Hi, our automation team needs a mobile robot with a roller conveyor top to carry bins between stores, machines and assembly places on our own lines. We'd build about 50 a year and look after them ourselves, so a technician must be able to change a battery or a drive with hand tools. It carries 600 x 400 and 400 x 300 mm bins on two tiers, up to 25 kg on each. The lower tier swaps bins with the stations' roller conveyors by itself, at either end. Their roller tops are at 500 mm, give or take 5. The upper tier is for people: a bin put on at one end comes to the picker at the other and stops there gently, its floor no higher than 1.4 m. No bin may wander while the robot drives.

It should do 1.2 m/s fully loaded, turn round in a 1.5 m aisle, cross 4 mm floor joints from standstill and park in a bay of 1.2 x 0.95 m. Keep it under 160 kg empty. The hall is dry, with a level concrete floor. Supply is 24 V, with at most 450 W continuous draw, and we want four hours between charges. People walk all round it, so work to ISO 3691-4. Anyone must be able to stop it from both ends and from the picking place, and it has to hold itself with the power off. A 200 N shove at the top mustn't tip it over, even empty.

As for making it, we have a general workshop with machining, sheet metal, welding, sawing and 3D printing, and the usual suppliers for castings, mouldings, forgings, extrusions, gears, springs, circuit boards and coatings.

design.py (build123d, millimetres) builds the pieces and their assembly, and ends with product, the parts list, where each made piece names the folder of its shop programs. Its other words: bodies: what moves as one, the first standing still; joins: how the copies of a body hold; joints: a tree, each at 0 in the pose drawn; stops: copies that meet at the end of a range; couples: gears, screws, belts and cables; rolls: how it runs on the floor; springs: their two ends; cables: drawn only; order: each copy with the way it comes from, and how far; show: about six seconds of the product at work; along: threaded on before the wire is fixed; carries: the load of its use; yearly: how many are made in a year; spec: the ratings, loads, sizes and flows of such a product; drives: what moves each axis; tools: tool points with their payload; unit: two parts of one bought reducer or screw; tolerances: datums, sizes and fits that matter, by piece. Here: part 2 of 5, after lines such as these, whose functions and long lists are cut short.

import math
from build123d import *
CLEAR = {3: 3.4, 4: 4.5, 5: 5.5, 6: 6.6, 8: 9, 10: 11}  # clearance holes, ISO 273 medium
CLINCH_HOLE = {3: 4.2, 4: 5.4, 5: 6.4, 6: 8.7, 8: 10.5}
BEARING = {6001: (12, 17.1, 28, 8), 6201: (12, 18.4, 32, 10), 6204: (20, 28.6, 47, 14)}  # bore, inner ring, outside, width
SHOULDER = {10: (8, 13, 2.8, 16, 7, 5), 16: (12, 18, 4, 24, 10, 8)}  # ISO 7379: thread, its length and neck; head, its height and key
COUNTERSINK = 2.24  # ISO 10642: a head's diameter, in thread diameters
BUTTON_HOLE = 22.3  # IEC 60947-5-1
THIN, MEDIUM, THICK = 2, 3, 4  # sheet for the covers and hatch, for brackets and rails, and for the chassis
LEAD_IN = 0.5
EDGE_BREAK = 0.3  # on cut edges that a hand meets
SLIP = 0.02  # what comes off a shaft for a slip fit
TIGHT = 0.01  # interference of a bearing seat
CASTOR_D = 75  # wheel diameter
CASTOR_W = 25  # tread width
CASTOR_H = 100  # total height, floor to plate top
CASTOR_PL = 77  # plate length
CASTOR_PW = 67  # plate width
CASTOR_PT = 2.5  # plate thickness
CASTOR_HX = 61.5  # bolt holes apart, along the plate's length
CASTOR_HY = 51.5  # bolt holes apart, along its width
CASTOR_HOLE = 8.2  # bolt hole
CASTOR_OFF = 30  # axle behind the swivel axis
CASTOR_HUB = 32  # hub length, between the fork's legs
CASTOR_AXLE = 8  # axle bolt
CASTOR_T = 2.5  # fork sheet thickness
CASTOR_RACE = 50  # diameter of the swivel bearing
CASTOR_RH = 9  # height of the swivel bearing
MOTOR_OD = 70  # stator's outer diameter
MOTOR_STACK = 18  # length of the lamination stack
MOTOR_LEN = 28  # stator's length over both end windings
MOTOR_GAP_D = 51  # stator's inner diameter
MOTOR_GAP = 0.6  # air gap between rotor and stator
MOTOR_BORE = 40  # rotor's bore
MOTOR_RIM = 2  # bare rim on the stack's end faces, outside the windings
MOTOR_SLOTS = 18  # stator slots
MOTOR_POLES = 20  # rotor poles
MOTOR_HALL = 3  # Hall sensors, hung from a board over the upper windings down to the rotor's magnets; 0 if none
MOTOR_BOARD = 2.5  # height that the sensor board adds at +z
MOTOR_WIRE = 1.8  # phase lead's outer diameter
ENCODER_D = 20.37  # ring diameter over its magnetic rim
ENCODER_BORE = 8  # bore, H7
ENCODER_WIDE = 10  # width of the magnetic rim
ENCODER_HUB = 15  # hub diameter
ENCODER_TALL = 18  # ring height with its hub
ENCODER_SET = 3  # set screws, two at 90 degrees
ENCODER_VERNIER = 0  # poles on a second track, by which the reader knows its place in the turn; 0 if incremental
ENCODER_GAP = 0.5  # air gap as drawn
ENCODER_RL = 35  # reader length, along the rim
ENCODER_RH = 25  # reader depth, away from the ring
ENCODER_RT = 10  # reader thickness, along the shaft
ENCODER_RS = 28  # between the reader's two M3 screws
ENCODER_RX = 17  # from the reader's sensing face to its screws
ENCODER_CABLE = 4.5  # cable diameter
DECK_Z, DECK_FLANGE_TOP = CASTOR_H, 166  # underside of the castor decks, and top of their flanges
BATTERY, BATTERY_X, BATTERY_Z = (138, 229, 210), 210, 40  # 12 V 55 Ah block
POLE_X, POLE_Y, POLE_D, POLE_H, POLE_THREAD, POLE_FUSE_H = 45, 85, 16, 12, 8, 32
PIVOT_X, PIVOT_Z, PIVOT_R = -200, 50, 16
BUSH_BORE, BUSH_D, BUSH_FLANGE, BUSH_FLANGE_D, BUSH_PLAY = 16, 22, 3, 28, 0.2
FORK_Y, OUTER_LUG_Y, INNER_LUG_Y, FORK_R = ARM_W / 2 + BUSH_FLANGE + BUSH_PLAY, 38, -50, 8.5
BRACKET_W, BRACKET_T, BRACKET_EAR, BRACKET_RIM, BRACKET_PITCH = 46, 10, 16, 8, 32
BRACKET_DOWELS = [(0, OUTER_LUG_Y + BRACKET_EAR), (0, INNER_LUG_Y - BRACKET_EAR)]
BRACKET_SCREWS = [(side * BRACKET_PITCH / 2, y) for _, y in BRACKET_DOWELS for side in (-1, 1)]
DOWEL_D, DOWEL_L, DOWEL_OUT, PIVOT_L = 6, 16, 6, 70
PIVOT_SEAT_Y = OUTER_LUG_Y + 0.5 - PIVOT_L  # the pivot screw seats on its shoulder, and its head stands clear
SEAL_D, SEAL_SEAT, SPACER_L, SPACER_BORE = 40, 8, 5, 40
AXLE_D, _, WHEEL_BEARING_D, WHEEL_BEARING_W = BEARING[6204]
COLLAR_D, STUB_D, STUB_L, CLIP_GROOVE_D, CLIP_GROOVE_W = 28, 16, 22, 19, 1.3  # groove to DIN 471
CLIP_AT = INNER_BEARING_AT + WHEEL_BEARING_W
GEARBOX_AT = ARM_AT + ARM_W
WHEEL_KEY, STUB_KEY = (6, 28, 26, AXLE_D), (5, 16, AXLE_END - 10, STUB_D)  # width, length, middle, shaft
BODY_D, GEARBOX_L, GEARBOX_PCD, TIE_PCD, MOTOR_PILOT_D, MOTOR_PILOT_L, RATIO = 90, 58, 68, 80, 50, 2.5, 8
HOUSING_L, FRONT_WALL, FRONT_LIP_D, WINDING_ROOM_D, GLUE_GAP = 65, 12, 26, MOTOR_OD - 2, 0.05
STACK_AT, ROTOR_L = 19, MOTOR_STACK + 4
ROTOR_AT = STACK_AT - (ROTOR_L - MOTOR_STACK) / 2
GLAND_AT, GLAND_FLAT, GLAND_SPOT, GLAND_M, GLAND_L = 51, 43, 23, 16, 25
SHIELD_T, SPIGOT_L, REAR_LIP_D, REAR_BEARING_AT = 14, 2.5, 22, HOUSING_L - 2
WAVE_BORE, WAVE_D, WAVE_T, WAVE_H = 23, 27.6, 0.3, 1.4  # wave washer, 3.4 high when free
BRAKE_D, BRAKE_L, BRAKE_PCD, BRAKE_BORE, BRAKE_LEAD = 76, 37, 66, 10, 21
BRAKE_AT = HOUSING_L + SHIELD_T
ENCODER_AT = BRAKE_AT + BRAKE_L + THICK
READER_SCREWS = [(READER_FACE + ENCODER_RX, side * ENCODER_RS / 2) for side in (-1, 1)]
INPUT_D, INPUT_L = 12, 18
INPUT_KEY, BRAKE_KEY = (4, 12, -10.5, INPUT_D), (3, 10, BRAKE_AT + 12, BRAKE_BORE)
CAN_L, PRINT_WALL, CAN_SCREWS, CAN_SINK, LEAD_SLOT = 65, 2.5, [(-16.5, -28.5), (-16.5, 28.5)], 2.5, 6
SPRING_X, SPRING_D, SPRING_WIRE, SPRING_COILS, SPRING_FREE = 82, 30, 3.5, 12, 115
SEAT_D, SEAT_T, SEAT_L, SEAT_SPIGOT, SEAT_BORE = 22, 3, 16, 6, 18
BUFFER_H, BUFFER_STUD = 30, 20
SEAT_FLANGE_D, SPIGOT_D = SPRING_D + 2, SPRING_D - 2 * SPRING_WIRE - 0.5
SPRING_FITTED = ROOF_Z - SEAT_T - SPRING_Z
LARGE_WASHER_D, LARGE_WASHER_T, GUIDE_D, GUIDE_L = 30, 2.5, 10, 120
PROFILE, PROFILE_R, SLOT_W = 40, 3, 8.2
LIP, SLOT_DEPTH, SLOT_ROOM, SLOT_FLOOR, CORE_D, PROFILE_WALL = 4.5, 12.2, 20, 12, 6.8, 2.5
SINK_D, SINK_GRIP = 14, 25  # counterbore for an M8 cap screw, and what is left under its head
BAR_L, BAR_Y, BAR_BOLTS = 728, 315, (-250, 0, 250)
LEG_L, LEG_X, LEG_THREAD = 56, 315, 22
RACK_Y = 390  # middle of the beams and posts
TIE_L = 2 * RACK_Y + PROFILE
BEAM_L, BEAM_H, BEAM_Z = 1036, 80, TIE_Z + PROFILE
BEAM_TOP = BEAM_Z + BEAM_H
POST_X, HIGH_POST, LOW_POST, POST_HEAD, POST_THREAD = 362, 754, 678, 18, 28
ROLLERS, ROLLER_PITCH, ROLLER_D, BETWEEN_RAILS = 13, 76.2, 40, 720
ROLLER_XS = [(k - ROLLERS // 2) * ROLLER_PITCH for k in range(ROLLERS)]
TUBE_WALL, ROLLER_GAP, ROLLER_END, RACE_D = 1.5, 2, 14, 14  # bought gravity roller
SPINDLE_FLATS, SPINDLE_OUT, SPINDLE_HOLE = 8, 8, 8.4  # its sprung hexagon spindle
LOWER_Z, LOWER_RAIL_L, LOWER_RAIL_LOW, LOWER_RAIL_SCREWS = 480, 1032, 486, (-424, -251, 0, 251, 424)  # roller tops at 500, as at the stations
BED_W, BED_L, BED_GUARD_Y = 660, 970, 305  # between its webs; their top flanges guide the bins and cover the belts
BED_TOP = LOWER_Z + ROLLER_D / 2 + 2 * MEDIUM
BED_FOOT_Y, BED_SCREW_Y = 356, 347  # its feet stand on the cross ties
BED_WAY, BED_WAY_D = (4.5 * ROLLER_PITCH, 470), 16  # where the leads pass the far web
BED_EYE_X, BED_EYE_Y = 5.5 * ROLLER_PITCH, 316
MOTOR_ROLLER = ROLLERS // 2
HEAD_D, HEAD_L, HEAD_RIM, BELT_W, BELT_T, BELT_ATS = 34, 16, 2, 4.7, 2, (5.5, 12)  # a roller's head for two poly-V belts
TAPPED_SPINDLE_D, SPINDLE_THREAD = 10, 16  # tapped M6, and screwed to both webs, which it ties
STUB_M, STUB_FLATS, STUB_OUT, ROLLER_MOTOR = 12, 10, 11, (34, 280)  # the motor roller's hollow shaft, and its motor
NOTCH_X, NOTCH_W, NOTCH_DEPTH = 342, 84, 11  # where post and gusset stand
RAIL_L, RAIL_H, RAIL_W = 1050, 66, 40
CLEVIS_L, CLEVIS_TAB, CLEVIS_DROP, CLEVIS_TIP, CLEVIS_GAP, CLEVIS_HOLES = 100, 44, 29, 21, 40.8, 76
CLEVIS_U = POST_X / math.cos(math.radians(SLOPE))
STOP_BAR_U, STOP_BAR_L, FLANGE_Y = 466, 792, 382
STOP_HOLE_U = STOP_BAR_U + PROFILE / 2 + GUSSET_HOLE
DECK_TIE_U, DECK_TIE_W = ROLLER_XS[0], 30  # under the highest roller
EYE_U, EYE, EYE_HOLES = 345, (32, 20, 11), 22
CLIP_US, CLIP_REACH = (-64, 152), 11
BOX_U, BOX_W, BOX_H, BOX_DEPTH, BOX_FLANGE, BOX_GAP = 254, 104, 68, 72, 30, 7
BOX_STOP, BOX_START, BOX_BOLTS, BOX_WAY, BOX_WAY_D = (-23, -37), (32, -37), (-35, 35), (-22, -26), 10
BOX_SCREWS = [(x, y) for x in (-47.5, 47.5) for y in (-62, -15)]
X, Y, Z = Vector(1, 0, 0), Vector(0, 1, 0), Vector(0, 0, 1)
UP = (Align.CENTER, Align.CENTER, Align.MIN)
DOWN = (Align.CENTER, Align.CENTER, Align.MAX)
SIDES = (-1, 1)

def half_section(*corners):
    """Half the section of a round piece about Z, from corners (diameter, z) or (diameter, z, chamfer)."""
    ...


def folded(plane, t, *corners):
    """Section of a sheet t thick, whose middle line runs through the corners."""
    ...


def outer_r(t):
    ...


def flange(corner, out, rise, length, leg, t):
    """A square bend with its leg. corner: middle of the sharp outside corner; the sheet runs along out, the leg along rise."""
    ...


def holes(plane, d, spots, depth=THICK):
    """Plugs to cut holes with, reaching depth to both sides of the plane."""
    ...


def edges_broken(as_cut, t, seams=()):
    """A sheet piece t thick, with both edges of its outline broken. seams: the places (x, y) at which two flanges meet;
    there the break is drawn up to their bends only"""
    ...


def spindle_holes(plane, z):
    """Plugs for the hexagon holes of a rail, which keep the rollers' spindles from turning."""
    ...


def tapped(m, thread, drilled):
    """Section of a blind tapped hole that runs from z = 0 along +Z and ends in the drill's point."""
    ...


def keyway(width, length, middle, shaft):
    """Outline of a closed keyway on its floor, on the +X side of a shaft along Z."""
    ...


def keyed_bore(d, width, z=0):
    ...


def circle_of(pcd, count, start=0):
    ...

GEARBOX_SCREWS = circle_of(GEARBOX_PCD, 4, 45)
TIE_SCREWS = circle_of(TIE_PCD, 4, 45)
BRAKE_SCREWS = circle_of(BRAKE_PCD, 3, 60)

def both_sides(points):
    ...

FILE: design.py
def make_motor_housing():
    """The front bearing is pressed in by its outer ring, and then the stator is bonded in against the shoulder"""
    pilot, bore = MOTOR_PILOT_D - 2 * SLIP, MOTOR_OD + GLUE_GAP
    _, _, seat, width = BEARING[6201]
    with BuildPart() as housing:
        revolve(half_section((FRONT_LIP_D, -MOTOR_PILOT_L), (pilot, -MOTOR_PILOT_L, LEAD_IN), (pilot, 0), (BODY_D, 0, LEAD_IN),
            (BODY_D, HOUSING_L, LEAD_IN), (bore, HOUSING_L, LEAD_IN),
                             (bore, STACK_AT), (WINDING_ROOM_D, STACK_AT), (WINDING_ROOM_D, FRONT_WALL),
                             (seat - TIGHT, FRONT_WALL, LEAD_IN), (seat - TIGHT, FRONT_WALL - width),
                             (FRONT_LIP_D, FRONT_WALL - width)), axis=Axis.Z)
        add(holes(Plane.XY, CLEAR[4], TIE_SCREWS, HOUSING_L), mode=Mode.SUBTRACT)
        with BuildSketch(Plane.YZ.offset(GLAND_FLAT)):
            with Locations((0, GLAND_AT)):
                Circle(GLAND_SPOT / 2)
        extrude(amount=GLAND_SPOT, mode=Mode.SUBTRACT)
        add(holes(Plane.YZ.offset(GLAND_FLAT), GLAND_M, [(0, GLAND_AT)], GLAND_M), mode=Mode.SUBTRACT)
    return housing.part


TIE_SINK = (7.5, 8.5)  # counterbore for an M4 cap screw


def make_end_shield():
    """Closes the motor and carries the brake. The rear bearing slides in it, against a wave washer"""
    start, spigot = HOUSING_L - SPIGOT_L, MOTOR_OD + GLUE_GAP - 2 * SLIP
    _, _, seat, width = BEARING[6001]
    floor = REAR_BEARING_AT + width + WAVE_H
    with BuildPart() as shield:
        revolve(half_section((seat + SLIP, start, LEAD_IN), (spigot, start, LEAD_IN), (spigot, HOUSING_L), (BODY_D, HOUSING_L, LEAD_IN),
            (BODY_D, BRAKE_AT, LEAD_IN),
                             (REAR_LIP_D, BRAKE_AT), (REAR_LIP_D, floor), (seat + SLIP, floor)), axis=Axis.Z)
        back = Plane.XY.offset(BRAKE_AT)
        add(holes(back, CLEAR[4], TIE_SCREWS, SHIELD_T), mode=Mode.SUBTRACT)
        add(holes(back, TIE_SINK[0], TIE_SCREWS, TIE_SINK[1]), mode=Mode.SUBTRACT)
        for x, y in BRAKE_SCREWS:
            revolve(Pos(x, y, BRAKE_AT) * Rot(180, 0, 0) * tapped(*BRAKE_TAP), axis=Axis((x, y, 0), Z), mode=Mode.SUBTRACT)
    return shield.part


BRAKE_TAP = (4, 10.5, 13)
ROTOR_COLLAR, FRONT_SHOULDER_D, REAR_SHOULDER_D, MAGNET_GAP = (44, 3), 18, 16, 0.03


def make_rotor_shaft():
    """Gearbox stub, front bearing, magnet ring, rear bearing, brake hub and encoder ring, in that order.
    The stub enters the front bearing 10 mm before the magnets enter the stator, and guides them"""
    stub, front, rear = INPUT_D - SLIP, BEARING[6201][0] + TIGHT, BEARING[6001][0] + TIGHT
    magnets, brake, ring = MOTOR_BORE - MAGNET_GAP, BRAKE_BORE - SLIP, ENCODER_BORE - SLIP
    collar_at, rear_end = ROTOR_AT - ROTOR_COLLAR[1], REAR_BEARING_AT + BEARING[6001][3] + 1
    with BuildPart() as shaft:
        revolve(half_section((0, -INPUT_L), (stub, -INPUT_L, LEAD_IN), (stub, -LEAD_IN), (front, 0),
            (front, FRONT_WALL), (FRONT_SHOULDER_D, FRONT_WALL),
                             (FRONT_SHOULDER_D, collar_at), (ROTOR_COLLAR[0], collar_at, LEAD_IN), (ROTOR_COLLAR[0], ROTOR_AT),
                             (magnets, ROTOR_AT), (magnets, ROTOR_AT + ROTOR_L, 1),
                             (REAR_SHOULDER_D, ROTOR_AT + ROTOR_L), (REAR_SHOULDER_D, REAR_BEARING_AT), (rear, REAR_BEARING_AT),
                             (rear, rear_end, LEAD_IN), (brake, rear_end),
                             (brake, ENCODER_AT, LEAD_IN), (ring, ENCODER_AT), (ring, ENCODER_AT + ENCODER_TALL, LEAD_IN),
                             (0, ENCODER_AT + ENCODER_TALL)), axis=Axis.Z)
        for key in (INPUT_KEY, BRAKE_KEY):
            extrude(keyway(*key), amount=key[0], mode=Mode.SUBTRACT)
    return shaft.part


def encoder_blank():
    with BuildPart() as blank:
        with BuildSketch():
            Circle(BRAKE_D / 2 + 3)
            Circle(round(ENCODER_D) / 2 + 1, mode=Mode.SUBTRACT)
            with Locations(*BRAKE_SCREWS):
                Circle(CLEAR[4] / 2, mode=Mode.SUBTRACT)
        extrude(amount=THICK)
    return blank.part


def make_encoder_plate():
    """On the back of the brake, tapped for the reader and the cover"""
    with BuildPart() as plate:
        add(encoder_blank())
        add(holes(Plane.XY, 3, READER_SCREWS + CAN_SCREWS), mode=Mode.SUBTRACT)
    return plate.part


def make_motor_cover():
    """Shields brake and encoder; its slot is open, so that it slides off past their leads"""
    end, inside = BRAKE_AT + CAN_L, BODY_D - 2 * PRINT_WALL
    with BuildPart() as can:
        revolve(half_section((inside, BRAKE_AT, LEAD_IN), (BODY_D, BRAKE_AT), (BODY_D, end, 2), (0, end), (0, end - PRINT_WALL),
            (inside, end - PRINT_WALL, 1)), axis=Axis.Z)
        with BuildSketch(Plane.XY.offset(ENCODER_AT)):
            with Locations(*CAN_SCREWS):
                Circle(5)
        extrude(amount=end - ENCODER_AT)
        add(holes(Plane.XY.offset(end), CLEAR[3], CAN_SCREWS, CAN_L), mode=Mode.SUBTRACT)
        add(holes(Plane.XY.offset(end), 6.5, CAN_SCREWS, CAN_SINK), mode=Mode.SUBTRACT)
        with BuildSketch(Plane.YZ.offset(BODY_D / 2)):
            with Locations((0, BRAKE_AT)):
                SlotCenterToCenter(2 * (ENCODER_AT + ENCODER_RT / 2 - BRAKE_AT), LEAD_SLOT, rotation=90)
        extrude(amount=-THICK, mode=Mode.SUBTRACT)
    return can.part


def bracket_outline():
    """Section of the pivot bracket about the pivot, with outward to the right."""
    top, under = DECK_Z - PIVOT_Z, DECK_Z - PIVOT_Z - BRACKET_T
    inner, outer = INNER_LUG_Y - BRACKET_EAR - BRACKET_RIM, OUTER_LUG_Y + BRACKET_EAR + BRACKET_RIM
    with BuildSketch() as outline:
        with Locations((inner, under)):
            Rectangle(outer - inner, BRACKET_T, align=(Align.MIN, Align.MIN))
        for start, end in ((INNER_LUG_Y, -FORK_Y), (FORK_Y, OUTER_LUG_Y)):
            with Locations((start, -PIVOT_R)):
                Rectangle(end - start, top + PIVOT_R, align=(Align.MIN, Align.MIN))
        fillet([v for v in outline.vertices() if abs(v.Y - under) < SLIP and inner < v.X < outer], FORK_R)
    return outline.sketch


def make_pivot_bracket():
    """A fork, dowelled and screwed under the rear castor deck: each drive goes in and comes out on its own"""
    top = Plane.XY.offset(DECK_Z - PIVOT_Z)
    with BuildPart() as bracket:
        extrude(Plane.YZ * bracket_outline(), amount=BRACKET_W / 2, both=True)
        add(holes(top, CLEAR[6], BRACKET_SCREWS, BRACKET_T), mode=Mode.SUBTRACT)
        add(holes(top, DOWEL_D, BRACKET_DOWELS, BRACKET_T), mode=Mode.SUBTRACT)
        with BuildSketch(Plane.XZ.offset(-OUTER_LUG_Y)):
            Circle(BUSH_BORE / 2)
        extrude(amount=OUTER_LUG_Y - PIVOT_SEAT_Y, mode=Mode.SUBTRACT)
        chamfer(bracket.edges().filter_by(GeomType.CIRCLE).filter_by(lambda edge: edge.radius == BUSH_BORE / 2).sort_by(Axis.Y)[-1], LEAD_IN)
        add(holes(Plane.XZ, SHOULDER[BUSH_BORE][0], [(0, 0)], -INNER_LUG_Y), mode=Mode.SUBTRACT)
    return bracket.part


def make_spring_seat():
    """Pressed into the arm's tail, where the spring keeps it on its flange; the guide bolt passes through it"""
    shank, top = SEAT_D + 0.08, SEAT_T + SEAT_SPIGOT
    with BuildPart() as seat:
        revolve(half_section((SEAT_BORE, -SEAT_L), (shank, -SEAT_L, LEAD_IN), (shank, 0), (SEAT_FLANGE_D, 0), (SEAT_FLANGE_D, SEAT_T),
            (SPIGOT_D, SEAT_T), (SPIGOT_D, top, 1), (SEAT_BORE, top)), axis=Axis.Z)
    return seat.part


def make_spring_cap():
    """Centres the spring under the roof, and leads the guide bolt, whose shoulder clamps it, into its nut"""
    hole, funnel, top = SHOULDER[GUIDE_D][0] + 0.5, GUIDE_D + 4, SEAT_T + SEAT_SPIGOT
    with BuildPart() as cap:
        revolve(half_section((hole, 0), (SEAT_FLANGE_D, 0), (SEAT_FLANGE_D, SEAT_T), (SPIGOT_D, SEAT_T), (SPIGOT_D, top, 1),
            (funnel, top, 2), (funnel, SEAT_T), (hole, SEAT_T)), axis=Axis.Z)
    return cap.part


def make_spring():
    """Its 247 N on the tail, with the drive's own weight, press the wheel onto the floor with 425 N, and 14 N less for each mm of a dip"""
    with BuildPart() as spring:
        Cylinder(SPRING_D / 2, SPRING_FITTED, align=UP)
        Hole(SPRING_D / 2 - SPRING_WIRE)
    return spring.part


# ================================================================ rack
def slot_outline(closed=False):
    """A slot 8 groove that opens toward +x, about the middle of a 40 mm cell; a closed one lies behind a smooth face."""
    face, floor = PROFILE / 2, PROFILE / 2 - SLOT_DEPTH
    half = [(floor, SLOT_FLOOR / 2), (floor + (SLOT_ROOM - SLOT_FLOOR) / 2, SLOT_ROOM / 2)]
    half += [(face - PROFILE_WALL, SLOT_ROOM / 2)] if closed else [(face - LIP, SLOT_ROOM / 2), (face - LIP, SLOT_W / 2),
        (face + 1, SLOT_W / 2)]
    return [(x, -y) for x, y in half] + half[::-1]


def profile_section(height=PROFILE):
    """40 x 40 with four grooves, or 40 x 80 with its +x face smooth."""
    cell, void = (height - PROFILE) / 2, 6
    with BuildSketch() as section:
        RectangleRounded(PROFILE, height, PROFILE_R)
        for y in {-cell, cell}:
            with Locations((0, y)):
                Circle(CORE_D / 2, mode=Mode.SUBTRACT)
                Polygon(*slot_outline(closed=cell > 0), align=None, mode=Mode.SUBTRACT)
                Polygon(*slot_outline(), rotation=180, align=None, mode=Mode.SUBTRACT)
        for way in SIDES:
            with Locations((0, way * cell)):
                Polygon(*slot_outline(), rotation=way * 90, align=None, mode=Mode.SUBTRACT)
        with GridLocations(PROFILE - void - 4, height - void - 4, 2, 2):
            RectangleRounded(void, void, 1, mode=Mode.SUBTRACT)
        if cell:
            x, y = PROFILE / 2 - PROFILE_WALL, SLOT_ROOM / 2 - PROFILE_WALL
            half = [(SLOT_FLOOR / 2, -SLOT_DEPTH), (SLOT_FLOOR / 2 + SLOT_DEPTH - y, -y), (x, -y), (x, y),
                (SLOT_FLOOR / 2 + SLOT_DEPTH - y, y), (SLOT_FLOOR / 2, SLOT_DEPTH)]
            Polygon(*half, *[(-a, -b) for a, b in half], align=None, mode=Mode.SUBTRACT)
    return section.sketch


def drilled_profile(length, from_top, from_below, height=PROFILE):
    """A profile along X with its underside on z = 0, and counterbored M8 holes at the given places."""
    with BuildPart() as profile:
        extrude(Plane((0, 0, height / 2), x_dir=Y, z_dir=X) * profile_section(height), amount=length / 2, both=True)
        for z, places in ((height, from_top), (0, from_below)):
            if places:
                add(holes(Plane.XY.offset(z), CLEAR[8], [(x, 0) for x in places], height), mode=Mode.SUBTRACT)
                add(holes(Plane.XY.offset(z), SINK_D, [(x, 0) for x in places], height - SINK_GRIP), mode=Mode.SUBTRACT)
    return profile.part


def ends_broken(as_sawn):
    """A profile along X whose ends get no cap."""
    with BuildPart() as profile:
        add(as_sawn)
        first, *_, last = profile.faces().sort_by(Axis.X)
        chamfer(first.edges() + last.edges(), EDGE_BREAK)
    return profile.part


def make_mounting_bar():
    return ends_broken(drilled_profile(BAR_L, BAR_BOLTS, (-LEG_X, LEG_X)))


def make_cross_tie():
    return ends_broken(drilled_profile(TIE_L, (-BAR_Y, BAR_Y), (-RACK_Y, RACK_Y)))


def make_side_beam():
    return drilled_profile(BEAM_L, (), (-POST_X, POST_X), BEAM_H)


def make_stop_bar():
    return drilled_profile(STOP_BAR_L, (), ())


def make_leg():
    with BuildPart() as leg:
        extrude(profile_section(), amount=LEG_L)
        for z in (0, LEG_L):
            add(holes(Plane.XY.offset(z), 8, [(0, 0)], LEG_THREAD), mode=Mode.SUBTRACT)
    return leg.part


def post(length):
    with BuildPart() as upright:
        extrude(profile_section(), amount=length)
        add(holes(Plane.XY, 8, [(0, 0)], POST_THREAD), mode=Mode.SUBTRACT)
        add(holes(Plane.XZ, CLEAR[8], [(0, length - POST_HEAD)], PROFILE), mode=Mode.SUBTRACT)
    return upright.part


def make_high_post():
    return post(HIGH_POST)


def make_low_post():
    return post(LOW_POST)


def make_clevis():
    """Straddles a post's head and lets the upper deck take its slope; the origin is on the bolt."""
    half = CLEVIS_GAP / 2 + MEDIUM
    with BuildPart() as clevis:
        with BuildSketch(Plane.XY.offset(CLEVIS_DROP)):
            RectangleRounded(CLEVIS_L, 2 * (half - outer_r(MEDIUM)), 4)
            with GridLocations(CLEVIS_HOLES, 0, 2, 1):
                Circle(CLEAR[6] / 2, mode=Mode.SUBTRACT)
        extrude(amount=-MEDIUM)
        for way in SIDES:
            add(flange((0, way * half, CLEVIS_DROP), way * Y, -Z, CLEVIS_TAB, CLEVIS_DROP + CLEVIS_TIP, MEDIUM))
        fillet(clevis.edges().filter_by(Axis.Y).group_by(Axis.Z)[0], 3)
        add(holes(Plane.XZ, CLEAR[8], [(0, 0)], half), mode=Mode.SUBTRACT)
    return clevis.part


# ================================================================ roller decks
def lower_rail():
    """A black angle that covers the far beam's groove and the gap beside the roller bed, notched where the posts stand;
    the near one is turned about."""
    web, top = BETWEEN_RAILS / 2 + MEDIUM / 2, BEAM_TOP + MEDIUM / 2
    with BuildPart() as rail:
        extrude(folded(Plane.YZ, MEDIUM, (web, LOWER_RAIL_LOW), (web, top), (RACK_Y + PROFILE / 2 - PROFILE_R, top)),
            amount=LOWER_RAIL_L / 2, both=True)
        fillet(rail.edges().filter_by(Axis.Z).group_by(Axis.Y)[-1] + rail.edges().filter_by(Axis.Y).group_by(Axis.Z)[0], 3)
        with Locations(*[(side * NOTCH_X, RACK_Y, BEAM_TOP + MEDIUM) for side in SIDES]):
            Box(NOTCH_W, 2 * PROFILE, NOTCH_DEPTH, align=DOWN, mode=Mode.SUBTRACT)
        add(holes(Plane.XY.offset(top), CLEAR[6], [(x, RACK_Y) for x in LOWER_RAIL_SCREWS]), mode=Mode.SUBTRACT)
    return rail.part


def make_lower_rail():
    return edges_broken(lower_rail(), MEDIUM)


def bed_rail(side):
    """A Z section: its foot points outward, where a driver reaches the screws from above, and its top flange over the rollers' ends."""
    web, foot, top = side * (BED_W + MEDIUM) / 2, BEAM_Z + MEDIUM / 2, BED_TOP - MEDIUM / 2
    with BuildPart() as rail:
        extrude(folded(Plane.YZ, MEDIUM, (side * BED_FOOT_Y, foot), (web, foot), (web, top), (side * BED_GUARD_Y, top)),
            amount=BED_L / 2, both=True)
        corners = rail.edges().filter_by(Axis.Z).group_by(Axis.Y)
        fillet(corners[0] + corners[-1], 6)
        add(holes(Plane.XZ.offset(-web), CLEAR[6], [(x, LOWER_Z) for x in ROLLER_XS]), mode=Mode.SUBTRACT)
        add(holes(Plane.XY.offset(foot), CLEAR[6], [(way * LEG_X, side * BED_SCREW_Y) for way in SIDES]), mode=Mode.SUBTRACT)
    return rail.part


def make_belt_rail():
    """The near side of the roller bed"""
    return edges_broken(bed_rail(-1), MEDIUM)


BED_EYE_NUTS = [(way * BED_EYE_X + step * EYE_HOLES / 2, BED_EYE_Y) for way in SIDES for step in SIDES]


def flatted(plane, d, flats):
    with BuildSketch(plane) as sketch:
        Circle(d / 2)
        Rectangle(flats, d, mode=Mode.INTERSECT)
    return sketch.sketch


def cable_rail():
    """The far side of the roller bed: it carries the photo-eyes, and the flats in its middle hole take the motor's torque."""
    web = Plane.XZ.offset(-BED_W / 2)
    with BuildPart() as rail:
        add(bed_rail(1))
        extrude(flatted(web.shift_origin((ROLLER_XS[MOTOR_ROLLER], BED_W / 2, LOWER_Z)), STUB_M + 0.5, STUB_FLATS + 0.5), amount=-MEDIUM,
            mode=Mode.SUBTRACT)
        add(holes(web, BED_WAY_D, [BED_WAY]), mode=Mode.SUBTRACT)
        add(holes(Plane.XY.offset(BED_TOP), CLINCH_HOLE[3], BED_EYE_NUTS), mode=Mode.SUBTRACT)
    return rail.part


def make_cable_rail():
    return edges_broken(cable_rail(), MEDIUM)


DECK_TIE_SCREWS = both_sides([(DECK_TIE_U, FLANGE_Y)])
CLEVIS_SCREW_US = [way * CLEVIS_U + step * CLEVIS_HOLES / 2 for way in SIDES for step in SIDES]
BOX_NUTS = [(BOX_U + x, -FLANGE_Y) for x in BOX_BOLTS]
CLIP_NUTS = [(u, -FLANGE_Y) for u in CLIP_US]
EYE_NUTS = [(EYE_U + side * EYE_HOLES / 2, -FLANGE_Y) for side in SIDES]


def upper_rail(side):
    """A channel that opens outward, about the middle of the upper deck."""
    web, lip, z = side * (BETWEEN_RAILS + MEDIUM) / 2, side * (BETWEEN_RAILS / 2 + RAIL_W), (RAIL_H - MEDIUM) / 2
    with BuildPart() as rail:
        extrude(folded(Plane.YZ, MEDIUM, (lip, -z), (web, -z), (web, z), (lip, z)), amount=RAIL_L / 2, both=True)
        fillet(rail.edges().filter_by(Axis.Z).group_by(lambda edge: abs(edge.center().Y))[-1], 6)
        add(spindle_holes(Plane.XZ.offset(-web), 0), mode=Mode.SUBTRACT)
        add(holes(Plane.XY.offset(-z), CLINCH_HOLE[6], [(u, side * RACK_Y) for u in CLEVIS_SCREW_US]), mode=Mode.SUBTRACT)
        add(holes(Plane.XY.offset(-z), CLINCH_HOLE[6], DECK_TIE_SCREWS), mode=Mode.SUBTRACT)
        add(holes(Plane.XY.offset(z), CLEAR[8], [(STOP_HOLE_U, side * FLANGE_Y)]), mode=Mode.SUBTRACT)
    return rail.part


def make_far_rail():
    return edges_broken(upper_rail(1), MEDIUM)


def near_rail():
    with BuildPart() as rail:
        add(upper_rail(-1))
        for z, m, spots in ((-RAIL_H / 2, 5, BOX_NUTS), (-RAIL_H / 2, 4, CLIP_NUTS), (RAIL_H / 2, 3, EYE_NUTS)):
            add(holes(Plane.XY.offset(z), CLINCH_HOLE[m], spots), mode=Mode.SUBTRACT)
    return rail.part


def make_near_rail():
    return edges_broken(near_rail(), MEDIUM)


def deck_tie():
    """Keeps the upper rails together at their high end, as the stop bar does at the low one"""
    with BuildPart() as tie:
        with BuildSketch(Plane.XY.offset(-RAIL_H / 2)):
            with Locations((DECK_TIE_U, 0)):
                RectangleRounded(DECK_TIE_W, STOP_BAR_L, 4)
            with Locations(*DECK_TIE_SCREWS):
                Circle(CLEAR[6] / 2, mode=Mode.SUBTRACT)
        extrude(amount=-MEDIUM)
    return tie.part


def make_deck_tie():
    return edges_broken(deck_tie(), MEDIUM)


def make_button_panel():
    """Hangs under the near rail; seen from outside, the face on z = 0 and the rail at y = 0."""
    with BuildPart() as panel:
        with BuildSketch() as face:
            with Locations((0, -BOX_H)):
                Rectangle(BOX_W, BOX_H - outer_r(MEDIUM), align=(Align.CENTER, Align.MIN))
            fillet(face.vertices().group_by(Axis.Y)[0], 3)
            for d, spots in ((BUTTON_HOLE, [BOX_STOP, BOX_START]), (CLEAR[3], BOX_SCREWS)):
                with Locations(*spots):
                    Circle(d / 2, mode=Mode.SUBTRACT)
        extrude(amount=-MEDIUM)
        add(flange((0, 0, 0), Y, -Z, BOX_W, BOX_FLANGE, MEDIUM))
        add(holes(Plane.XZ, CLEAR[5], [(x, BOX_BOLT_Z) for x in BOX_BOLTS]), mode=Mode.SUBTRACT)
    return panel.part


BOX_BOLT_Z = FLANGE_Y - BETWEEN_RAILS / 2 - RAIL_W


def make_button_cover():
    """Shuts the contact blocks in."""
    middle, boss = (0, -(BOX_H + BOX_GAP) / 2), 12
    with BuildPart() as box:
        with BuildSketch(Plane.XY.offset(-MEDIUM)):
            with Locations(middle):
                RectangleRounded(BOX_W, BOX_H - BOX_GAP, 3)
        extrude(amount=MEDIUM - BOX_DEPTH)
        with BuildSketch(Plane.XY.offset(-MEDIUM)):
            with Locations(middle):
                RectangleRounded(BOX_W - 2 * PRINT_WALL, BOX_H - BOX_GAP - 2 * PRINT_WALL, 1)
        extrude(amount=MEDIUM + PRINT_WALL - BOX_DEPTH, mode=Mode.SUBTRACT)
        with BuildSketch(Plane.XY.offset(-MEDIUM)):
            with Locations(*BOX_SCREWS):
                RectangleRounded(8, 8, 2)
                Circle(1.15, mode=Mode.SUBTRACT)  # pilot for a 2.9 mm tapping screw
        extrude(amount=-boss)
        add(holes(Plane.YZ.offset(-BOX_W / 2), BOX_WAY_D, [BOX_WAY], PRINT_WALL), mode=Mode.SUBTRACT)
    return box.part


# ================================================================ bought: fasteners and bearings
CAP_HEAD = {3: (5.5, 2.5), 4: (7, 3), 6: (10, 5), 8: (13, 6)}  # ISO 4762: diameter, key
BUTTON_HEAD = {3: (5.7, 2), 4: (7.6, 2.5), 5: (9.5, 3), 6: (10.5, 4), 8: (14, 5)}  # ISO 7380: diameter, key
NUT = {6: (10, 5.2, 7), 8: (13, 6.8, 9.2), 12: (18, 6, None)}  # across flats, height, height with nylon ring; the M12 is a thin nut
CLINCH_BODY = {3: (6.3, 1.5), 4: (7.9, 2), 5: (8.7, 2), 6: (11, 4), 8: (12.7, 5.5)}


def hexagon(flats, z=0):
    with BuildSketch(Plane.XY.offset(z)) as sketch:
        RegularPolygon(flats / 2, 6, major_radius=False)
    return sketch.sketch


def cap_screw(m, length):
    head, key = CAP_HEAD[m]
    with BuildPart() as screw:
        revolve(half_section((0, -length), (m, -length, 0.4), (m, 0), (head, 0), (head, m, 0.1 * m), (0, m)), axis=Axis.Z)
        extrude(hexagon(key, m), amount=-0.55 * m, mode=Mode.SUBTRACT)
    return screw.part


def button_screw(m, length):
    (head, key), high = BUTTON_HEAD[m], 0.55 * m
    with BuildPart() as screw:
        with BuildSketch(Plane.XZ):
            with BuildLine():
                Polyline((0.62 * key, high), (0, high), (0, -length), (m / 2 - 0.4, -length), (m / 2, 0.4 - length), (m / 2, 0),
                    (head / 2, 0), (head / 2, 0.15 * high))
                RadiusArc((0.62 * key, high), (head / 2, 0.15 * high), 0.7 * head)
            make_face()
        revolve(axis=Axis.Z)
        extrude(hexagon(key, high), amount=-0.6 * high, mode=Mode.SUBTRACT)
    return screw.part


def countersunk_screw(m, length):
    head = COUNTERSINK * m
    with BuildPart() as screw:
        revolve(half_section((0, -length), (m, -length, 0.4), (m, (m - head) / 2), (head, 0), (0, 0)), axis=Axis.Z)
        extrude(hexagon(BUTTON_HEAD[m][1]), amount=-0.4 * m, mode=Mode.SUBTRACT)
    return screw.part


def shoulder_screw(d, length):
    """Its shoulder seats on z = 0, and the thread points down."""
    m, tip, neck, head, high, key = SHOULDER[d]
    shank = d - 2 * SLIP
    with BuildPart() as screw:
        revolve(half_section((0, -tip), (m, -tip, 0.6), (m, -neck), (0.8 * m, -neck), (0.8 * m, 0), (shank, 0, 0.2), (shank, length),
            (head, length), (head, length + high, 0.7), (0, length + high)), axis=Axis.Z)
        extrude(hexagon(key, length + high), amount=-0.65 * high, mode=Mode.SUBTRACT)
    return screw.part


def pin(d, length):
    """A dowel or a clinch stud."""
    with BuildPart() as body:
        revolve(half_section((0, 0), (d, 0), (d, length, 0.6), (0, length)), axis=Axis.Z)
    return body.part


def set_screw(m, length):
    with BuildPart() as screw:
        Cylinder(m / 2, length, align=DOWN)
        extrude(hexagon(m / 2), amount=-length / 2, mode=Mode.SUBTRACT)
    return screw.part


def tapping_screw(d, length):
    with BuildPart() as screw:
        revolve(half_section((0, -length), (0.6, -length), (d, 0.8 * d - length), (d, 0), (1.9 * d, 0), (1.9 * d, 0.83 * d, 0.9),
            (0, 0.83 * d)), axis=Axis.Z)
        with Locations(Pos(0, 0, 0.83 * d), Pos(0, 0, 0.83 * d) * Rot(0, 0, 90)):
            Box(d, 0.6, 1.4, align=DOWN, mode=Mode.SUBTRACT)
    return screw.part


def nut(m, locking):
    flats, high, ring = NUT[m]
    with BuildPart() as body:
        extrude(hexagon(flats), amount=high)
        if locking:
            with Locations((0, 0, high)):
                Cone(0.47 * flats, 0.4 * flats, ring - high, align=UP)
        Hole(m / 2)
    return body.part


def ring(bore, outside, high):
    """A washer, standoff, legend, tyre band or inner bearing ring."""
    with BuildPart() as body:
        Cylinder(outside / 2, high, align=UP)
        Hole(bore / 2)
    return body.part


def clinch_nut(m):
    with BuildPart() as body:
        Cylinder(CLINCH_BODY[m][0] / 2, CLINCH_BODY[m][1], align=UP)
        Cylinder(CLINCH_HOLE[m] / 2, 0.9, align=DOWN)
        Hole(m / 2)
    return body.part


def slot_nut(m):
    """Slot 8, with its sprung ball; its shoulders lie on z = 0 and the groove runs along x."""
    half = [(3.9, 1.2), (3.9, 0), (6.75, 0), (6.75, -4), (4.35, -6.4)]
    with BuildPart() as body:
        with BuildSketch(Plane.YZ.offset(-8)):
            Polygon(*[(-y, z) for y, z in half], *half[::-1], align=None)
        extrude(amount=22)
        with Locations((11.6, 0, -5.95)):
            Sphere(1.75)
        Hole(m / 2)
    return body.part


def inner_ring(size):
    bore, inner, _, width = BEARING[size]
    return ring(bore, inner, width)


def outer_ring(size):
    _, inner, outside, width = BEARING[size]
    with BuildPart() as body:
        revolve(half_section((inner + 0.1, 0), (outside, 0, 0.3), (outside, width, 0.3), (inner + 0.1, width)), axis=Axis.Z)
    return body.part


def parallel_key(width, length, *_):
    with BuildPart() as key:
        with BuildSketch():
            SlotOverall(length, width)
        extrude(amount=width)
    return key.part

def make_circlip():
    with BuildPart() as clip:
        with BuildSketch():
            with Locations((0, 0.5)):
                Circle(CLIP_GROOVE_D / 2 + 2.1)
            with Locations((0, -11)):
                RectangleRounded(11.6, 4.6, 1)
            Circle(CLIP_GROOVE_D / 2, mode=Mode.SUBTRACT)
            Rectangle(3.6, CLIP_GROOVE_D, align=(Align.CENTER, Align.MAX), mode=Mode.SUBTRACT)
            with Locations((-3.8, -11), (3.8, -11)):
                Circle(1, mode=Mode.SUBTRACT)
        extrude(amount=1.2)
    return clip.part


def make_wave_washer():
    """Drawn at its working height, where it presses with 40 N."""
    wave, turns = (WAVE_H - WAVE_T) / 2, [math.radians(10 * k) for k in range(36)]
    rims = [Edge.make_spline([(d / 2 * math.cos(a), d / 2 * math.sin(a), wave + wave * math.cos(3 * a)) for a in turns], periodic=True)
        for d in (WAVE_BORE, WAVE_D)]
    with BuildPart() as washer:
        extrude(Face.make_surface_from_curves(*rims), amount=WAVE_T, dir=Z)
    return washer.part


def make_shaft_seal():
    heel = COLLAR_D + 3
    with BuildPart() as seal:
        revolve(half_section((heel, 0), (SEAL_D, 0, 0.5), (SEAL_D, 7, 0.5), (SEAL_D - 4, 7), (SEAL_D - 4, 2), (heel + 1, 2),
            (heel + 1.5, 6.5), (heel, 6.5), (COLLAR_D, 5), (heel, 2), (COLLAR_D, 0.6)), axis=Axis.Z)
    return seal.part


def make_pivot_bush():
    low = BUSH_FLANGE - 16
    with BuildPart() as bush:
        revolve(half_section((BUSH_BORE, low, 0.4), (BUSH_D, low, 0.4), (BUSH_D, 0), (BUSH_FLANGE_D, 0), (BUSH_FLANGE_D, BUSH_FLANGE, 0.4),
            (BUSH_BORE, BUSH_FLANGE, 0.4)), axis=Axis.Z)
    return bush.part


def make_buffer():
    with BuildPart() as buffer:
        Cylinder(15, BUFFER_H, align=DOWN)
        fillet(buffer.edges().sort_by(Axis.Z)[0], 3)
        Cylinder(4, BUFFER_STUD, align=UP)
    return buffer.part


def grommet(hole, bore, t):
    """It snaps in from the front, with four arms that are barbed."""
    sleeve, end = hole - 0.1, -t - 4
    with BuildPart() as body:
        revolve(half_section((bore, 2, 0.5), (bore, end), (sleeve - 0.6, end), (hole + 0.8, -t - 0.4), (hole + 0.8, -t), (sleeve, -t),
            (sleeve, 0), (hole + 4, 0), (hole + 4, 2, 0.8)), axis=Axis.Z)
        with PolarLocations(0, 2, angular_range=180):
            Box(2 * hole, 1.5, -end, align=DOWN, mode=Mode.SUBTRACT)
    return body.part


def make_cable_gland():
    """It clamps cables of 4.5 to 10 mm."""
    with BuildPart() as gland:
        revolve(half_section((0, -8), (GLAND_M, -8), (GLAND_M, 5.5), (21.3, 5.5), (21.3, GLAND_L, 3), (0, GLAND_L)), axis=Axis.Z)
        extrude(hexagon(19), amount=3.5)
        Hole(5)
    return gland.part


# ================================================================ bought: rollers
def make_roller_tube():
    """With its two bearing housings; the brake or one-way bearing inside isn't drawn"""
    bore, race, end = ROLLER_D - 2 * TUBE_WALL, RACE_D + 0.1, BETWEEN_RAILS / 2 - ROLLER_GAP
    with BuildPart() as tube:
        revolve(half_section((bore, 0), (ROLLER_D, 0), (ROLLER_D, end, 1), (race, end), (race, end - ROLLER_END), (bore, end - ROLLER_END)),
            axis=Axis.Z)
        mirror(about=Plane.XY)
    return tube.part


def make_roller_spindle():
    """With the bearings' inner races. Pushed in from the open side of a rail, it gives against its spring and the roller comes out"""
    end, face = BETWEEN_RAILS / 2 - 0.2, BETWEEN_RAILS / 2 - ROLLER_GAP
    with BuildPart() as spindle:
        revolve(half_section((0, face - ROLLER_END), (RACE_D, face - ROLLER_END), (RACE_D, face + 0.2), (RACE_D + 4, face + 0.2),
            (RACE_D + 4, end), (0, end)), axis=Axis.Z)
        extrude(hexagon(SPINDLE_FLATS), amount=BETWEEN_RAILS / 2 + SPINDLE_OUT)
        mirror(about=Plane.XY)
    return spindle.part


BED_ROLLER_END = BED_W / 2 - ROLLER_GAP


def make_belted_tube():
    """With its sleeve and bearing housings; the one at -z is the head for the belts. Its ribs aren't drawn"""
    bore, race, end = ROLLER_D - 2 * TUBE_WALL, RACE_D + 0.1, BED_ROLLER_END
    rim = HEAD_D + BELT_T
    with BuildPart() as tube:
        revolve(half_section((race, -end), (rim, -end, 0.5), (rim, HEAD_RIM - end), (HEAD_D, HEAD_RIM - end), (HEAD_D, HEAD_L - end),
            (ROLLER_D, HEAD_L - end, 1), (ROLLER_D, end, 1), (race, end), (race, end - ROLLER_END), (bore, end - ROLLER_END),
            (bore, HEAD_L + ROLLER_END - end), (race, HEAD_L + ROLLER_END - end)), axis=Axis.Z)
    return tube.part


def plain_spindle():
    """With the bearings' inner races, and tapped at the belts' end."""
    end, face, d = BED_W / 2, BED_ROLLER_END, TAPPED_SPINDLE_D
    with BuildPart() as spindle:
        revolve(half_section((0, 0), (d, 0), (d, face - ROLLER_END), (RACE_D, face - ROLLER_END), (RACE_D, face + 0.2),
            (RACE_D + 4, face + 0.2), (RACE_D + 4, end), (0, end)), axis=Axis.Z)
        mirror(about=Plane.XY)
        add(holes(Plane.XY.offset(-end), 6, [(0, 0)], SPINDLE_THREAD), mode=Mode.SUBTRACT)
    return spindle.part


def make_tapped_spindle():
    with BuildPart() as spindle:
        add(plain_spindle())
        add(holes(Plane.XY.offset(BED_W / 2), 6, [(0, 0)], SPINDLE_THREAD), mode=Mode.SUBTRACT)
    return spindle.part


def make_motor_spindle():
    """Brake, motor, gearing and driver are one cartridge, drawn plain"""
    d, length = ROLLER_MOTOR
    with BuildPart() as spindle:
        add(plain_spindle())
        with Locations((0, 0, BED_ROLLER_END - 2 * ROLLER_END)):
            Cylinder(d / 2, length, align=DOWN)
        extrude(flatted(Plane.XY.offset(BED_W / 2), STUB_M, STUB_FLATS), amount=STUB_OUT)
    return spindle.part


def make_roller_belt():
    """Stretched over two heads; its ribs aren't drawn"""
    with BuildPart() as belt:
        with BuildSketch():
            SlotCenterToCenter(ROLLER_PITCH, HEAD_D + 2 * BELT_T)
            SlotCenterToCenter(ROLLER_PITCH, HEAD_D, mode=Mode.SUBTRACT)
        extrude(amount=BELT_W / 2, both=True)
    return belt.part


# ================================================================ bought: castor, gearbox, motor, brake and encoder
def make_castor_plate():
    with BuildPart() as plate:
        with Locations((0, 0, -CASTOR_PT / 2)):
            Box(CASTOR_PL, CASTOR_PW, CASTOR_PT)
        fillet(plate.edges().filter_by(Axis.Z), 2.5 * CASTOR_PT)
        with GridLocations(CASTOR_HX, CASTOR_HY, 2, 2):
            Hole(CASTOR_HOLE / 2)
        with Locations((0, 0, -CASTOR_PT)):  # upper ball race
            Cone(0.36 * CASTOR_RACE, 0.46 * CASTOR_RACE, 0.45 * CASTOR_RH, rotation=(180, 0, 0),
                align=(Align.CENTER, Align.CENTER, Align.MIN))
        floor = CASTOR_PT + CASTOR_RH + CASTOR_T
        with Locations((0, 0, -floor / 2 - 0.2)):  # king pin, riveted under the fork
            Cylinder(CASTOR_AXLE / 2 + 1, floor + 0.4 - CASTOR_PT)
        with Locations((0, 0, -floor - 0.2)):
            Cone(0.8 * CASTOR_AXLE + 1, 0.6 * CASTOR_AXLE, 0.3 * CASTOR_AXLE, rotation=(180, 0, 0),
                align=(Align.CENTER, Align.CENTER, Align.MIN))
        Cylinder(0.8 * CASTOR_AXLE, CASTOR_PT, mode=Mode.SUBTRACT)  # the pin's head lies sunk in the plate
    return plate.part


def make_castor_fork():
    top, axle = -CASTOR_PT - CASTOR_RH, CASTOR_D / 2 - CASTOR_H
    with BuildPart() as fork:
        with BuildSketch(Plane.YZ):  # bent sheet: a crown and two legs
            with Locations((0, top - CASTOR_H)):
                RectangleRounded(CASTOR_HUB + 2 * CASTOR_T, 2 * CASTOR_H, 2.5 * CASTOR_T)
                RectangleRounded(CASTOR_HUB, 2 * CASTOR_H - 2 * CASTOR_T, 1.5 * CASTOR_T, mode=Mode.SUBTRACT)
        extrude(amount=2 * CASTOR_D, both=True)
        with BuildSketch(Plane.XZ):  # outline from the side
            with Locations((-CASTOR_OFF, axle)):
                Circle(1.3 * CASTOR_AXLE)
            with Locations((0, top - CASTOR_RH / 2)):
                Rectangle(CASTOR_RACE, CASTOR_RH)
            make_hull()
        extrude(amount=CASTOR_D, both=True, mode=Mode.INTERSECT)
        with Locations((0, 0, top)):  # lower ball race
            Cone(CASTOR_RACE / 2, 0.46 * CASTOR_RACE, 0.5 * CASTOR_RH, align=(Align.CENTER, Align.CENTER, Align.MIN))
        with Locations((0, 0, top)):
            Cylinder(CASTOR_AXLE / 2 + 1.1, 3 * CASTOR_RH, mode=Mode.SUBTRACT)
        with Locations(Location((-CASTOR_OFF, 0, axle), (90, 0, 0))):
            Cylinder(CASTOR_AXLE / 2, CASTOR_HUB + 2 * CASTOR_T + 1.6 * CASTOR_AXLE)
        for side in (-1, 1):  # bolt head and nut
            with BuildSketch(Plane((-CASTOR_OFF, side * (CASTOR_HUB / 2 + CASTOR_T), axle), (1, 0, 0), (0, side, 0))):
                RegularPolygon(0.8 * CASTOR_AXLE, 6, major_radius=False)
            extrude(amount=0.65 * CASTOR_AXLE)
    return fork.part


def make_castor_wheel():
    with BuildPart() as wheel:
        with Locations(Location((-CASTOR_OFF, 0, CASTOR_D / 2 - CASTOR_H), (90, 0, 0))):
            Cylinder(CASTOR_D / 2, CASTOR_W)
        fillet(wheel.edges().filter_by(GeomType.CIRCLE), 0.16 * CASTOR_W)
        for side in (-1, 1):
            with Locations(Location((-CASTOR_OFF, side * CASTOR_W / 2, CASTOR_D / 2 - CASTOR_H), (90, 0, 0))):
                Cylinder(0.38 * CASTOR_D, 0.06 * CASTOR_W, mode=Mode.SUBTRACT)  # the rim lies in from the tread
                Cylinder(0.33 * CASTOR_D, 0.6 * CASTOR_W, mode=Mode.SUBTRACT)
        with Locations(Location((-CASTOR_OFF, 0, CASTOR_D / 2 - CASTOR_H), (90, 0, 0))):
            Cylinder(0.9 * CASTOR_AXLE + 2, CASTOR_HUB - 0.4)
            Cylinder(CASTOR_AXLE / 2 + 0.1, 2 * CASTOR_HUB, mode=Mode.SUBTRACT)
    return wheel.part


GEAR_AT, GEAR_W, RING_GEAR_D, OUTPUT_HUB_D, INPUT_HUB_D = 26, 10, 70, 32, 24


def make_gearbox_case():
    pilot, pilot_l, back = WHEEL_BEARING_D - 2 * SLIP, GEARBOX_AT - CLIP_AT, GEAR_AT + GEAR_W + 1
    with BuildPart() as case:
        revolve(half_section((SPACER_BORE, -pilot_l), (pilot, -pilot_l, LEAD_IN), (pilot, 0), (BODY_D, 0, 1), (BODY_D, GEARBOX_L, 1),
            (MOTOR_PILOT_D, GEARBOX_L, LEAD_IN),
                             (MOTOR_PILOT_D, GEARBOX_L - 3), (INPUT_HUB_D, GEARBOX_L - 3), (INPUT_HUB_D, back), (RING_GEAR_D, back),
                             (RING_GEAR_D, 19), (OUTPUT_HUB_D, 19),
                             (OUTPUT_HUB_D, 0), (SPACER_BORE, 0)), axis=Axis.Z)
        add(holes(Plane.XY, 6, GEARBOX_SCREWS, 14), mode=Mode.SUBTRACT)
        add(holes(Plane.XY.offset(GEARBOX_L), 4, TIE_SCREWS, 12), mode=Mode.SUBTRACT)
    return case.part


def make_gearbox_carrier():
    """The output hub with its three planets; the teeth aren't drawn"""
    sun = RING_GEAR_D / (RATIO - 1)
    with BuildPart() as carrier:
        revolve(half_section((0, 0), (OUTPUT_HUB_D - 0.1, 0), (OUTPUT_HUB_D - 0.1, 19.5), (RING_GEAR_D - 6, 19.5),
            (RING_GEAR_D - 6, GEAR_AT), (0, GEAR_AT)), axis=Axis.Z)
        with Locations(*[(x, y, GEAR_AT) for x, y in circle_of((RING_GEAR_D + sun) / 2, 3)]):
            Cylinder((RING_GEAR_D - sun) / 4 - 0.2, GEAR_W, align=UP)
        extrude(keyed_bore(STUB_D, STUB_KEY[0]), amount=STUB_L + 0.5, mode=Mode.SUBTRACT)
    return carrier.part


def make_gearbox_sun():
    sun, back, end = RING_GEAR_D / (RATIO - 1), GEAR_AT + GEAR_W + 1, GEARBOX_L - 3
    with BuildPart() as pinion:
        revolve(half_section((0, GEAR_AT + 0.5), (sun, GEAR_AT + 0.5), (sun, back), (INPUT_HUB_D - 0.1, back), (INPUT_HUB_D - 0.1, end),
            (0, end)), axis=Axis.Z)
        extrude(keyed_bore(INPUT_D, INPUT_KEY[0], GEARBOX_L), amount=-INPUT_L - 0.5, mode=Mode.SUBTRACT)
    return pinion.part


def make_motor_stack():
    with BuildPart() as stack:
        with Locations((0, 0, MOTOR_STACK / 2)):
            Cylinder(MOTOR_OD / 2, MOTOR_STACK)
            Cylinder(MOTOR_GAP_D / 2, MOTOR_STACK, mode=Mode.SUBTRACT)
        with Locations((0, 0, MOTOR_STACK / 2)):
            with PolarLocations(MOTOR_GAP_D / 2, MOTOR_SLOTS):
                Box(2.4, 1.2, MOTOR_STACK, mode=Mode.SUBTRACT)  # slot mouths between the teeth
    return stack.part


def make_motor_windings():
    tall = (MOTOR_LEN - MOTOR_STACK) / 2
    outer, inner = MOTOR_OD / 2 - MOTOR_RIM, MOTOR_GAP_D / 2 + 1.3
    with BuildPart() as windings:
        for z in (-tall / 2, MOTOR_STACK + tall / 2):
            with Locations((0, 0, z)):
                Cylinder(outer, tall)
                Cylinder(inner, tall, mode=Mode.SUBTRACT)
        ends = windings.edges().filter_by(GeomType.CIRCLE).group_by(Axis.Z)
        chamfer(ends[0] + ends[-1], tall * 0.3)
        for z in (-tall, MOTOR_STACK + tall):
            with Locations((0, 0, z)):
                with PolarLocations((outer + inner) / 2, MOTOR_SLOTS):
                    Box(outer - inner + 2, 0.5 + MOTOR_OD / 150, tall * 1.5, mode=Mode.SUBTRACT)  # between the coils
    return windings.part


def make_motor_rotor():
    outer = MOTOR_GAP_D / 2 - MOTOR_GAP
    with BuildPart() as rotor:
        with Locations((0, 0, MOTOR_STACK / 2)):
            Cylinder(outer, MOTOR_STACK + 4)  # the magnets stand 2 mm out at each end
            Cylinder(MOTOR_BORE / 2, MOTOR_STACK + 4, mode=Mode.SUBTRACT)
            with PolarLocations(outer, MOTOR_POLES):
                Box((outer - MOTOR_BORE / 2) * 1.1, 0.5, MOTOR_STACK + 4, mode=Mode.SUBTRACT)  # between the magnets
    return rotor.part


def make_motor_leads():
    top = (MOTOR_LEN + MOTOR_STACK) / 2
    mid = (MOTOR_OD / 2 - MOTOR_RIM + MOTOR_GAP_D / 2 + 1.3) / 2
    with BuildPart() as leads:
        for k in (-1, 0, 1):  # three phases; the first 15 mm of about 300
            with Locations(Location((0, 0, 0), (0, 0, 180 + (k + 0.5) * 360 / MOTOR_SLOTS)) * Location((mid, 0, top + 7.5))):
                Cylinder(MOTOR_WIRE / 2, 15)
        if MOTOR_HALL:
            with BuildPart(mode=Mode.ADD):
                with Locations((0, 0, top + 0.6)):
                    Cylinder(mid + 2, 1.2)
                    Cylinder(MOTOR_GAP_D / 2 + 0.4, 1.2, mode=Mode.SUBTRACT)
                    Box(MOTOR_OD, MOTOR_OD, 9, align=(Align.MAX, Align.CENTER, Align.CENTER), mode=Mode.SUBTRACT)
                for k in (-1, 0, 1):  # the sensors reach down beside the magnets' ends, 120 electrical degrees apart
                    with Locations(Location((0, 0, 0),
                        (0, 0, k * 240 / MOTOR_POLES)) * Location((MOTOR_GAP_D / 2 + 0.65, 0, MOTOR_STACK + 0.2))):
                        Box(1, 2.8, top + 0.8 - MOTOR_STACK, align=(Align.CENTER, Align.CENTER, Align.MIN))
                for k in (-2, -1, 0, 1, 2):
                    with Locations((mid, k * 1.4, top + MOTOR_BOARD / 2)):
                        Box(1.2, 1.2, MOTOR_BOARD)  # pads of the five thin sensor leads
    return leads.part


BRAKE_FLANGE, BRAKE_DISC, BRAKE_PLATE, BRAKE_GAP, BRAKE_HUB_D, BRAKE_SLEEVE = 5, 5.5, 4, 0.15, 18, 7


def make_brake_body():
    coil = BRAKE_FLANGE + BRAKE_DISC + BRAKE_PLATE + BRAKE_GAP
    with BuildPart() as body:
        Cylinder(BRAKE_D / 2, BRAKE_FLANGE, align=UP)
        with Locations((0, 0, coil)):
            Cylinder(BRAKE_D / 2, BRAKE_L - coil, align=UP)
        with Locations(*BRAKE_SCREWS):
            Cylinder(BRAKE_SLEEVE / 2, BRAKE_L, align=UP)
            Hole(2.15)
        Hole(BRAKE_HUB_D / 2 + 0.5)
    return body.part


def make_brake_armature():
    """Drawn pulled in, with the disc running free."""
    with BuildPart() as plate:
        with BuildSketch(Plane.XY.offset(BRAKE_FLANGE + BRAKE_DISC + BRAKE_GAP)):
            Circle(BRAKE_D / 2 - 0.5)
            Circle(BRAKE_HUB_D / 2 + 0.5, mode=Mode.SUBTRACT)
            with Locations(*BRAKE_SCREWS):
                Circle(BRAKE_SLEEVE / 2 + 0.2, mode=Mode.SUBTRACT)
        extrude(amount=BRAKE_PLATE)
    return plate.part


def make_brake_disc():
    with BuildPart() as disc:
        with Locations((0, 0, BRAKE_FLANGE + BRAKE_GAP / 2)):
            Cylinder((BRAKE_PCD - BRAKE_SLEEVE) / 2 - 1, BRAKE_DISC, align=UP)
            Cylinder(BRAKE_HUB_D / 2, 14, align=UP)
        extrude(keyed_bore(BRAKE_BORE, BRAKE_KEY[0]), amount=BRAKE_L, mode=Mode.SUBTRACT)
    return disc.part


def make_encoder_reader():
    face = ENCODER_D / 2 + ENCODER_GAP
    with BuildPart() as reader:
        with Locations((face, 0, 0)):
            Box(ENCODER_RH, ENCODER_RL, ENCODER_RT, align=(Align.MIN, Align.CENTER, Align.MIN))
        fillet(reader.edges().filter_by(Axis.Z), 1.5)
        chamfer(reader.faces().sort_by(Axis.Z)[-1].edges(), 0.5)
        for wide, deep in ((3.4, ENCODER_RT), (5.8, 3.2)):  # slots for M3 socket heads, to set the air gap
            with BuildSketch(Plane.XY.offset(ENCODER_RT)):
                with Locations((face + ENCODER_RX, -ENCODER_RS / 2), (face + ENCODER_RX, ENCODER_RS / 2)):
                    SlotCenterToCenter(2, wide)
            extrude(amount=-deep, mode=Mode.SUBTRACT)
        with Locations(Location((face + ENCODER_RH, 0, ENCODER_RT / 2), (0, 90, 0))):
            Cylinder(ENCODER_CABLE / 2 + 1.2, 4, align=(Align.CENTER, Align.CENTER, Align.MIN))  # the cable's sleeve
        with Locations((face + 4, 0, ENCODER_RT)):
            Cylinder(1, 0.6, mode=Mode.SUBTRACT)  # marks the sensing point
    return reader.part


def make_encoder_ring():
    up = (Align.CENTER, Align.CENTER, Align.MIN)
    with BuildPart() as ring:
        Cylinder(ENCODER_D / 2, ENCODER_WIDE, align=up)
        for z in (0, ENCODER_WIDE - 0.4):  # the edges of the magnetic rim, 1.5 mm thick
            with BuildSketch(Plane.XY.offset(z)):
                Circle(ENCODER_D / 2 - 1.5)
                Circle(ENCODER_D / 2 - 1.8, mode=Mode.SUBTRACT)
            extrude(amount=0.4, mode=Mode.SUBTRACT)
        if ENCODER_VERNIER:
            with BuildSketch(Plane.XY.offset(ENCODER_WIDE / 2 - 0.15)):  # parts the two tracks
                Circle(ENCODER_D / 2 + 1)
                Circle(ENCODER_D / 2 - 0.2, mode=Mode.SUBTRACT)
            extrude(amount=0.3, mode=Mode.SUBTRACT)
        Cylinder(ENCODER_HUB / 2, ENCODER_TALL, align=up)
        chamfer(ring.edges().group_by(Axis.Z)[-1], 0.5)
        Cylinder(ENCODER_BORE / 2, ENCODER_TALL, align=up, mode=Mode.SUBTRACT)
        for turn in (0, 90):
            with Locations(Location((0, 0, ENCODER_WIDE + 4), (-turn, 90 - turn, 0))):
                Cylinder(ENCODER_SET / 2, ENCODER_HUB, align=up, mode=Mode.SUBTRACT)
    return ring.part


# ================================================================ bought: electrics
def make_battery():
    with BuildPart() as battery:
        Box(*BATTERY, align=UP)
        fillet(battery.edges(), 5)
        with Locations(*[(0, side * BATTERY[1] / 2, BATTERY[2] - 30) for side in SIDES]):
            Box(90, 30, 22, mode=Mode.SUBTRACT)  # lifting grips
        with Locations(*[(-POLE_X, side * POLE_Y, BATTERY[2]) for side in SIDES]):
            Cylinder(POLE_D / 2, POLE_H, align=UP)  # the poles with their lugs
        add(holes(Plane.XY.offset(BATTERY[2] + POLE_H), 6, [(-POLE_X, -POLE_Y)], POLE_H), mode=Mode.SUBTRACT)
    return battery.part
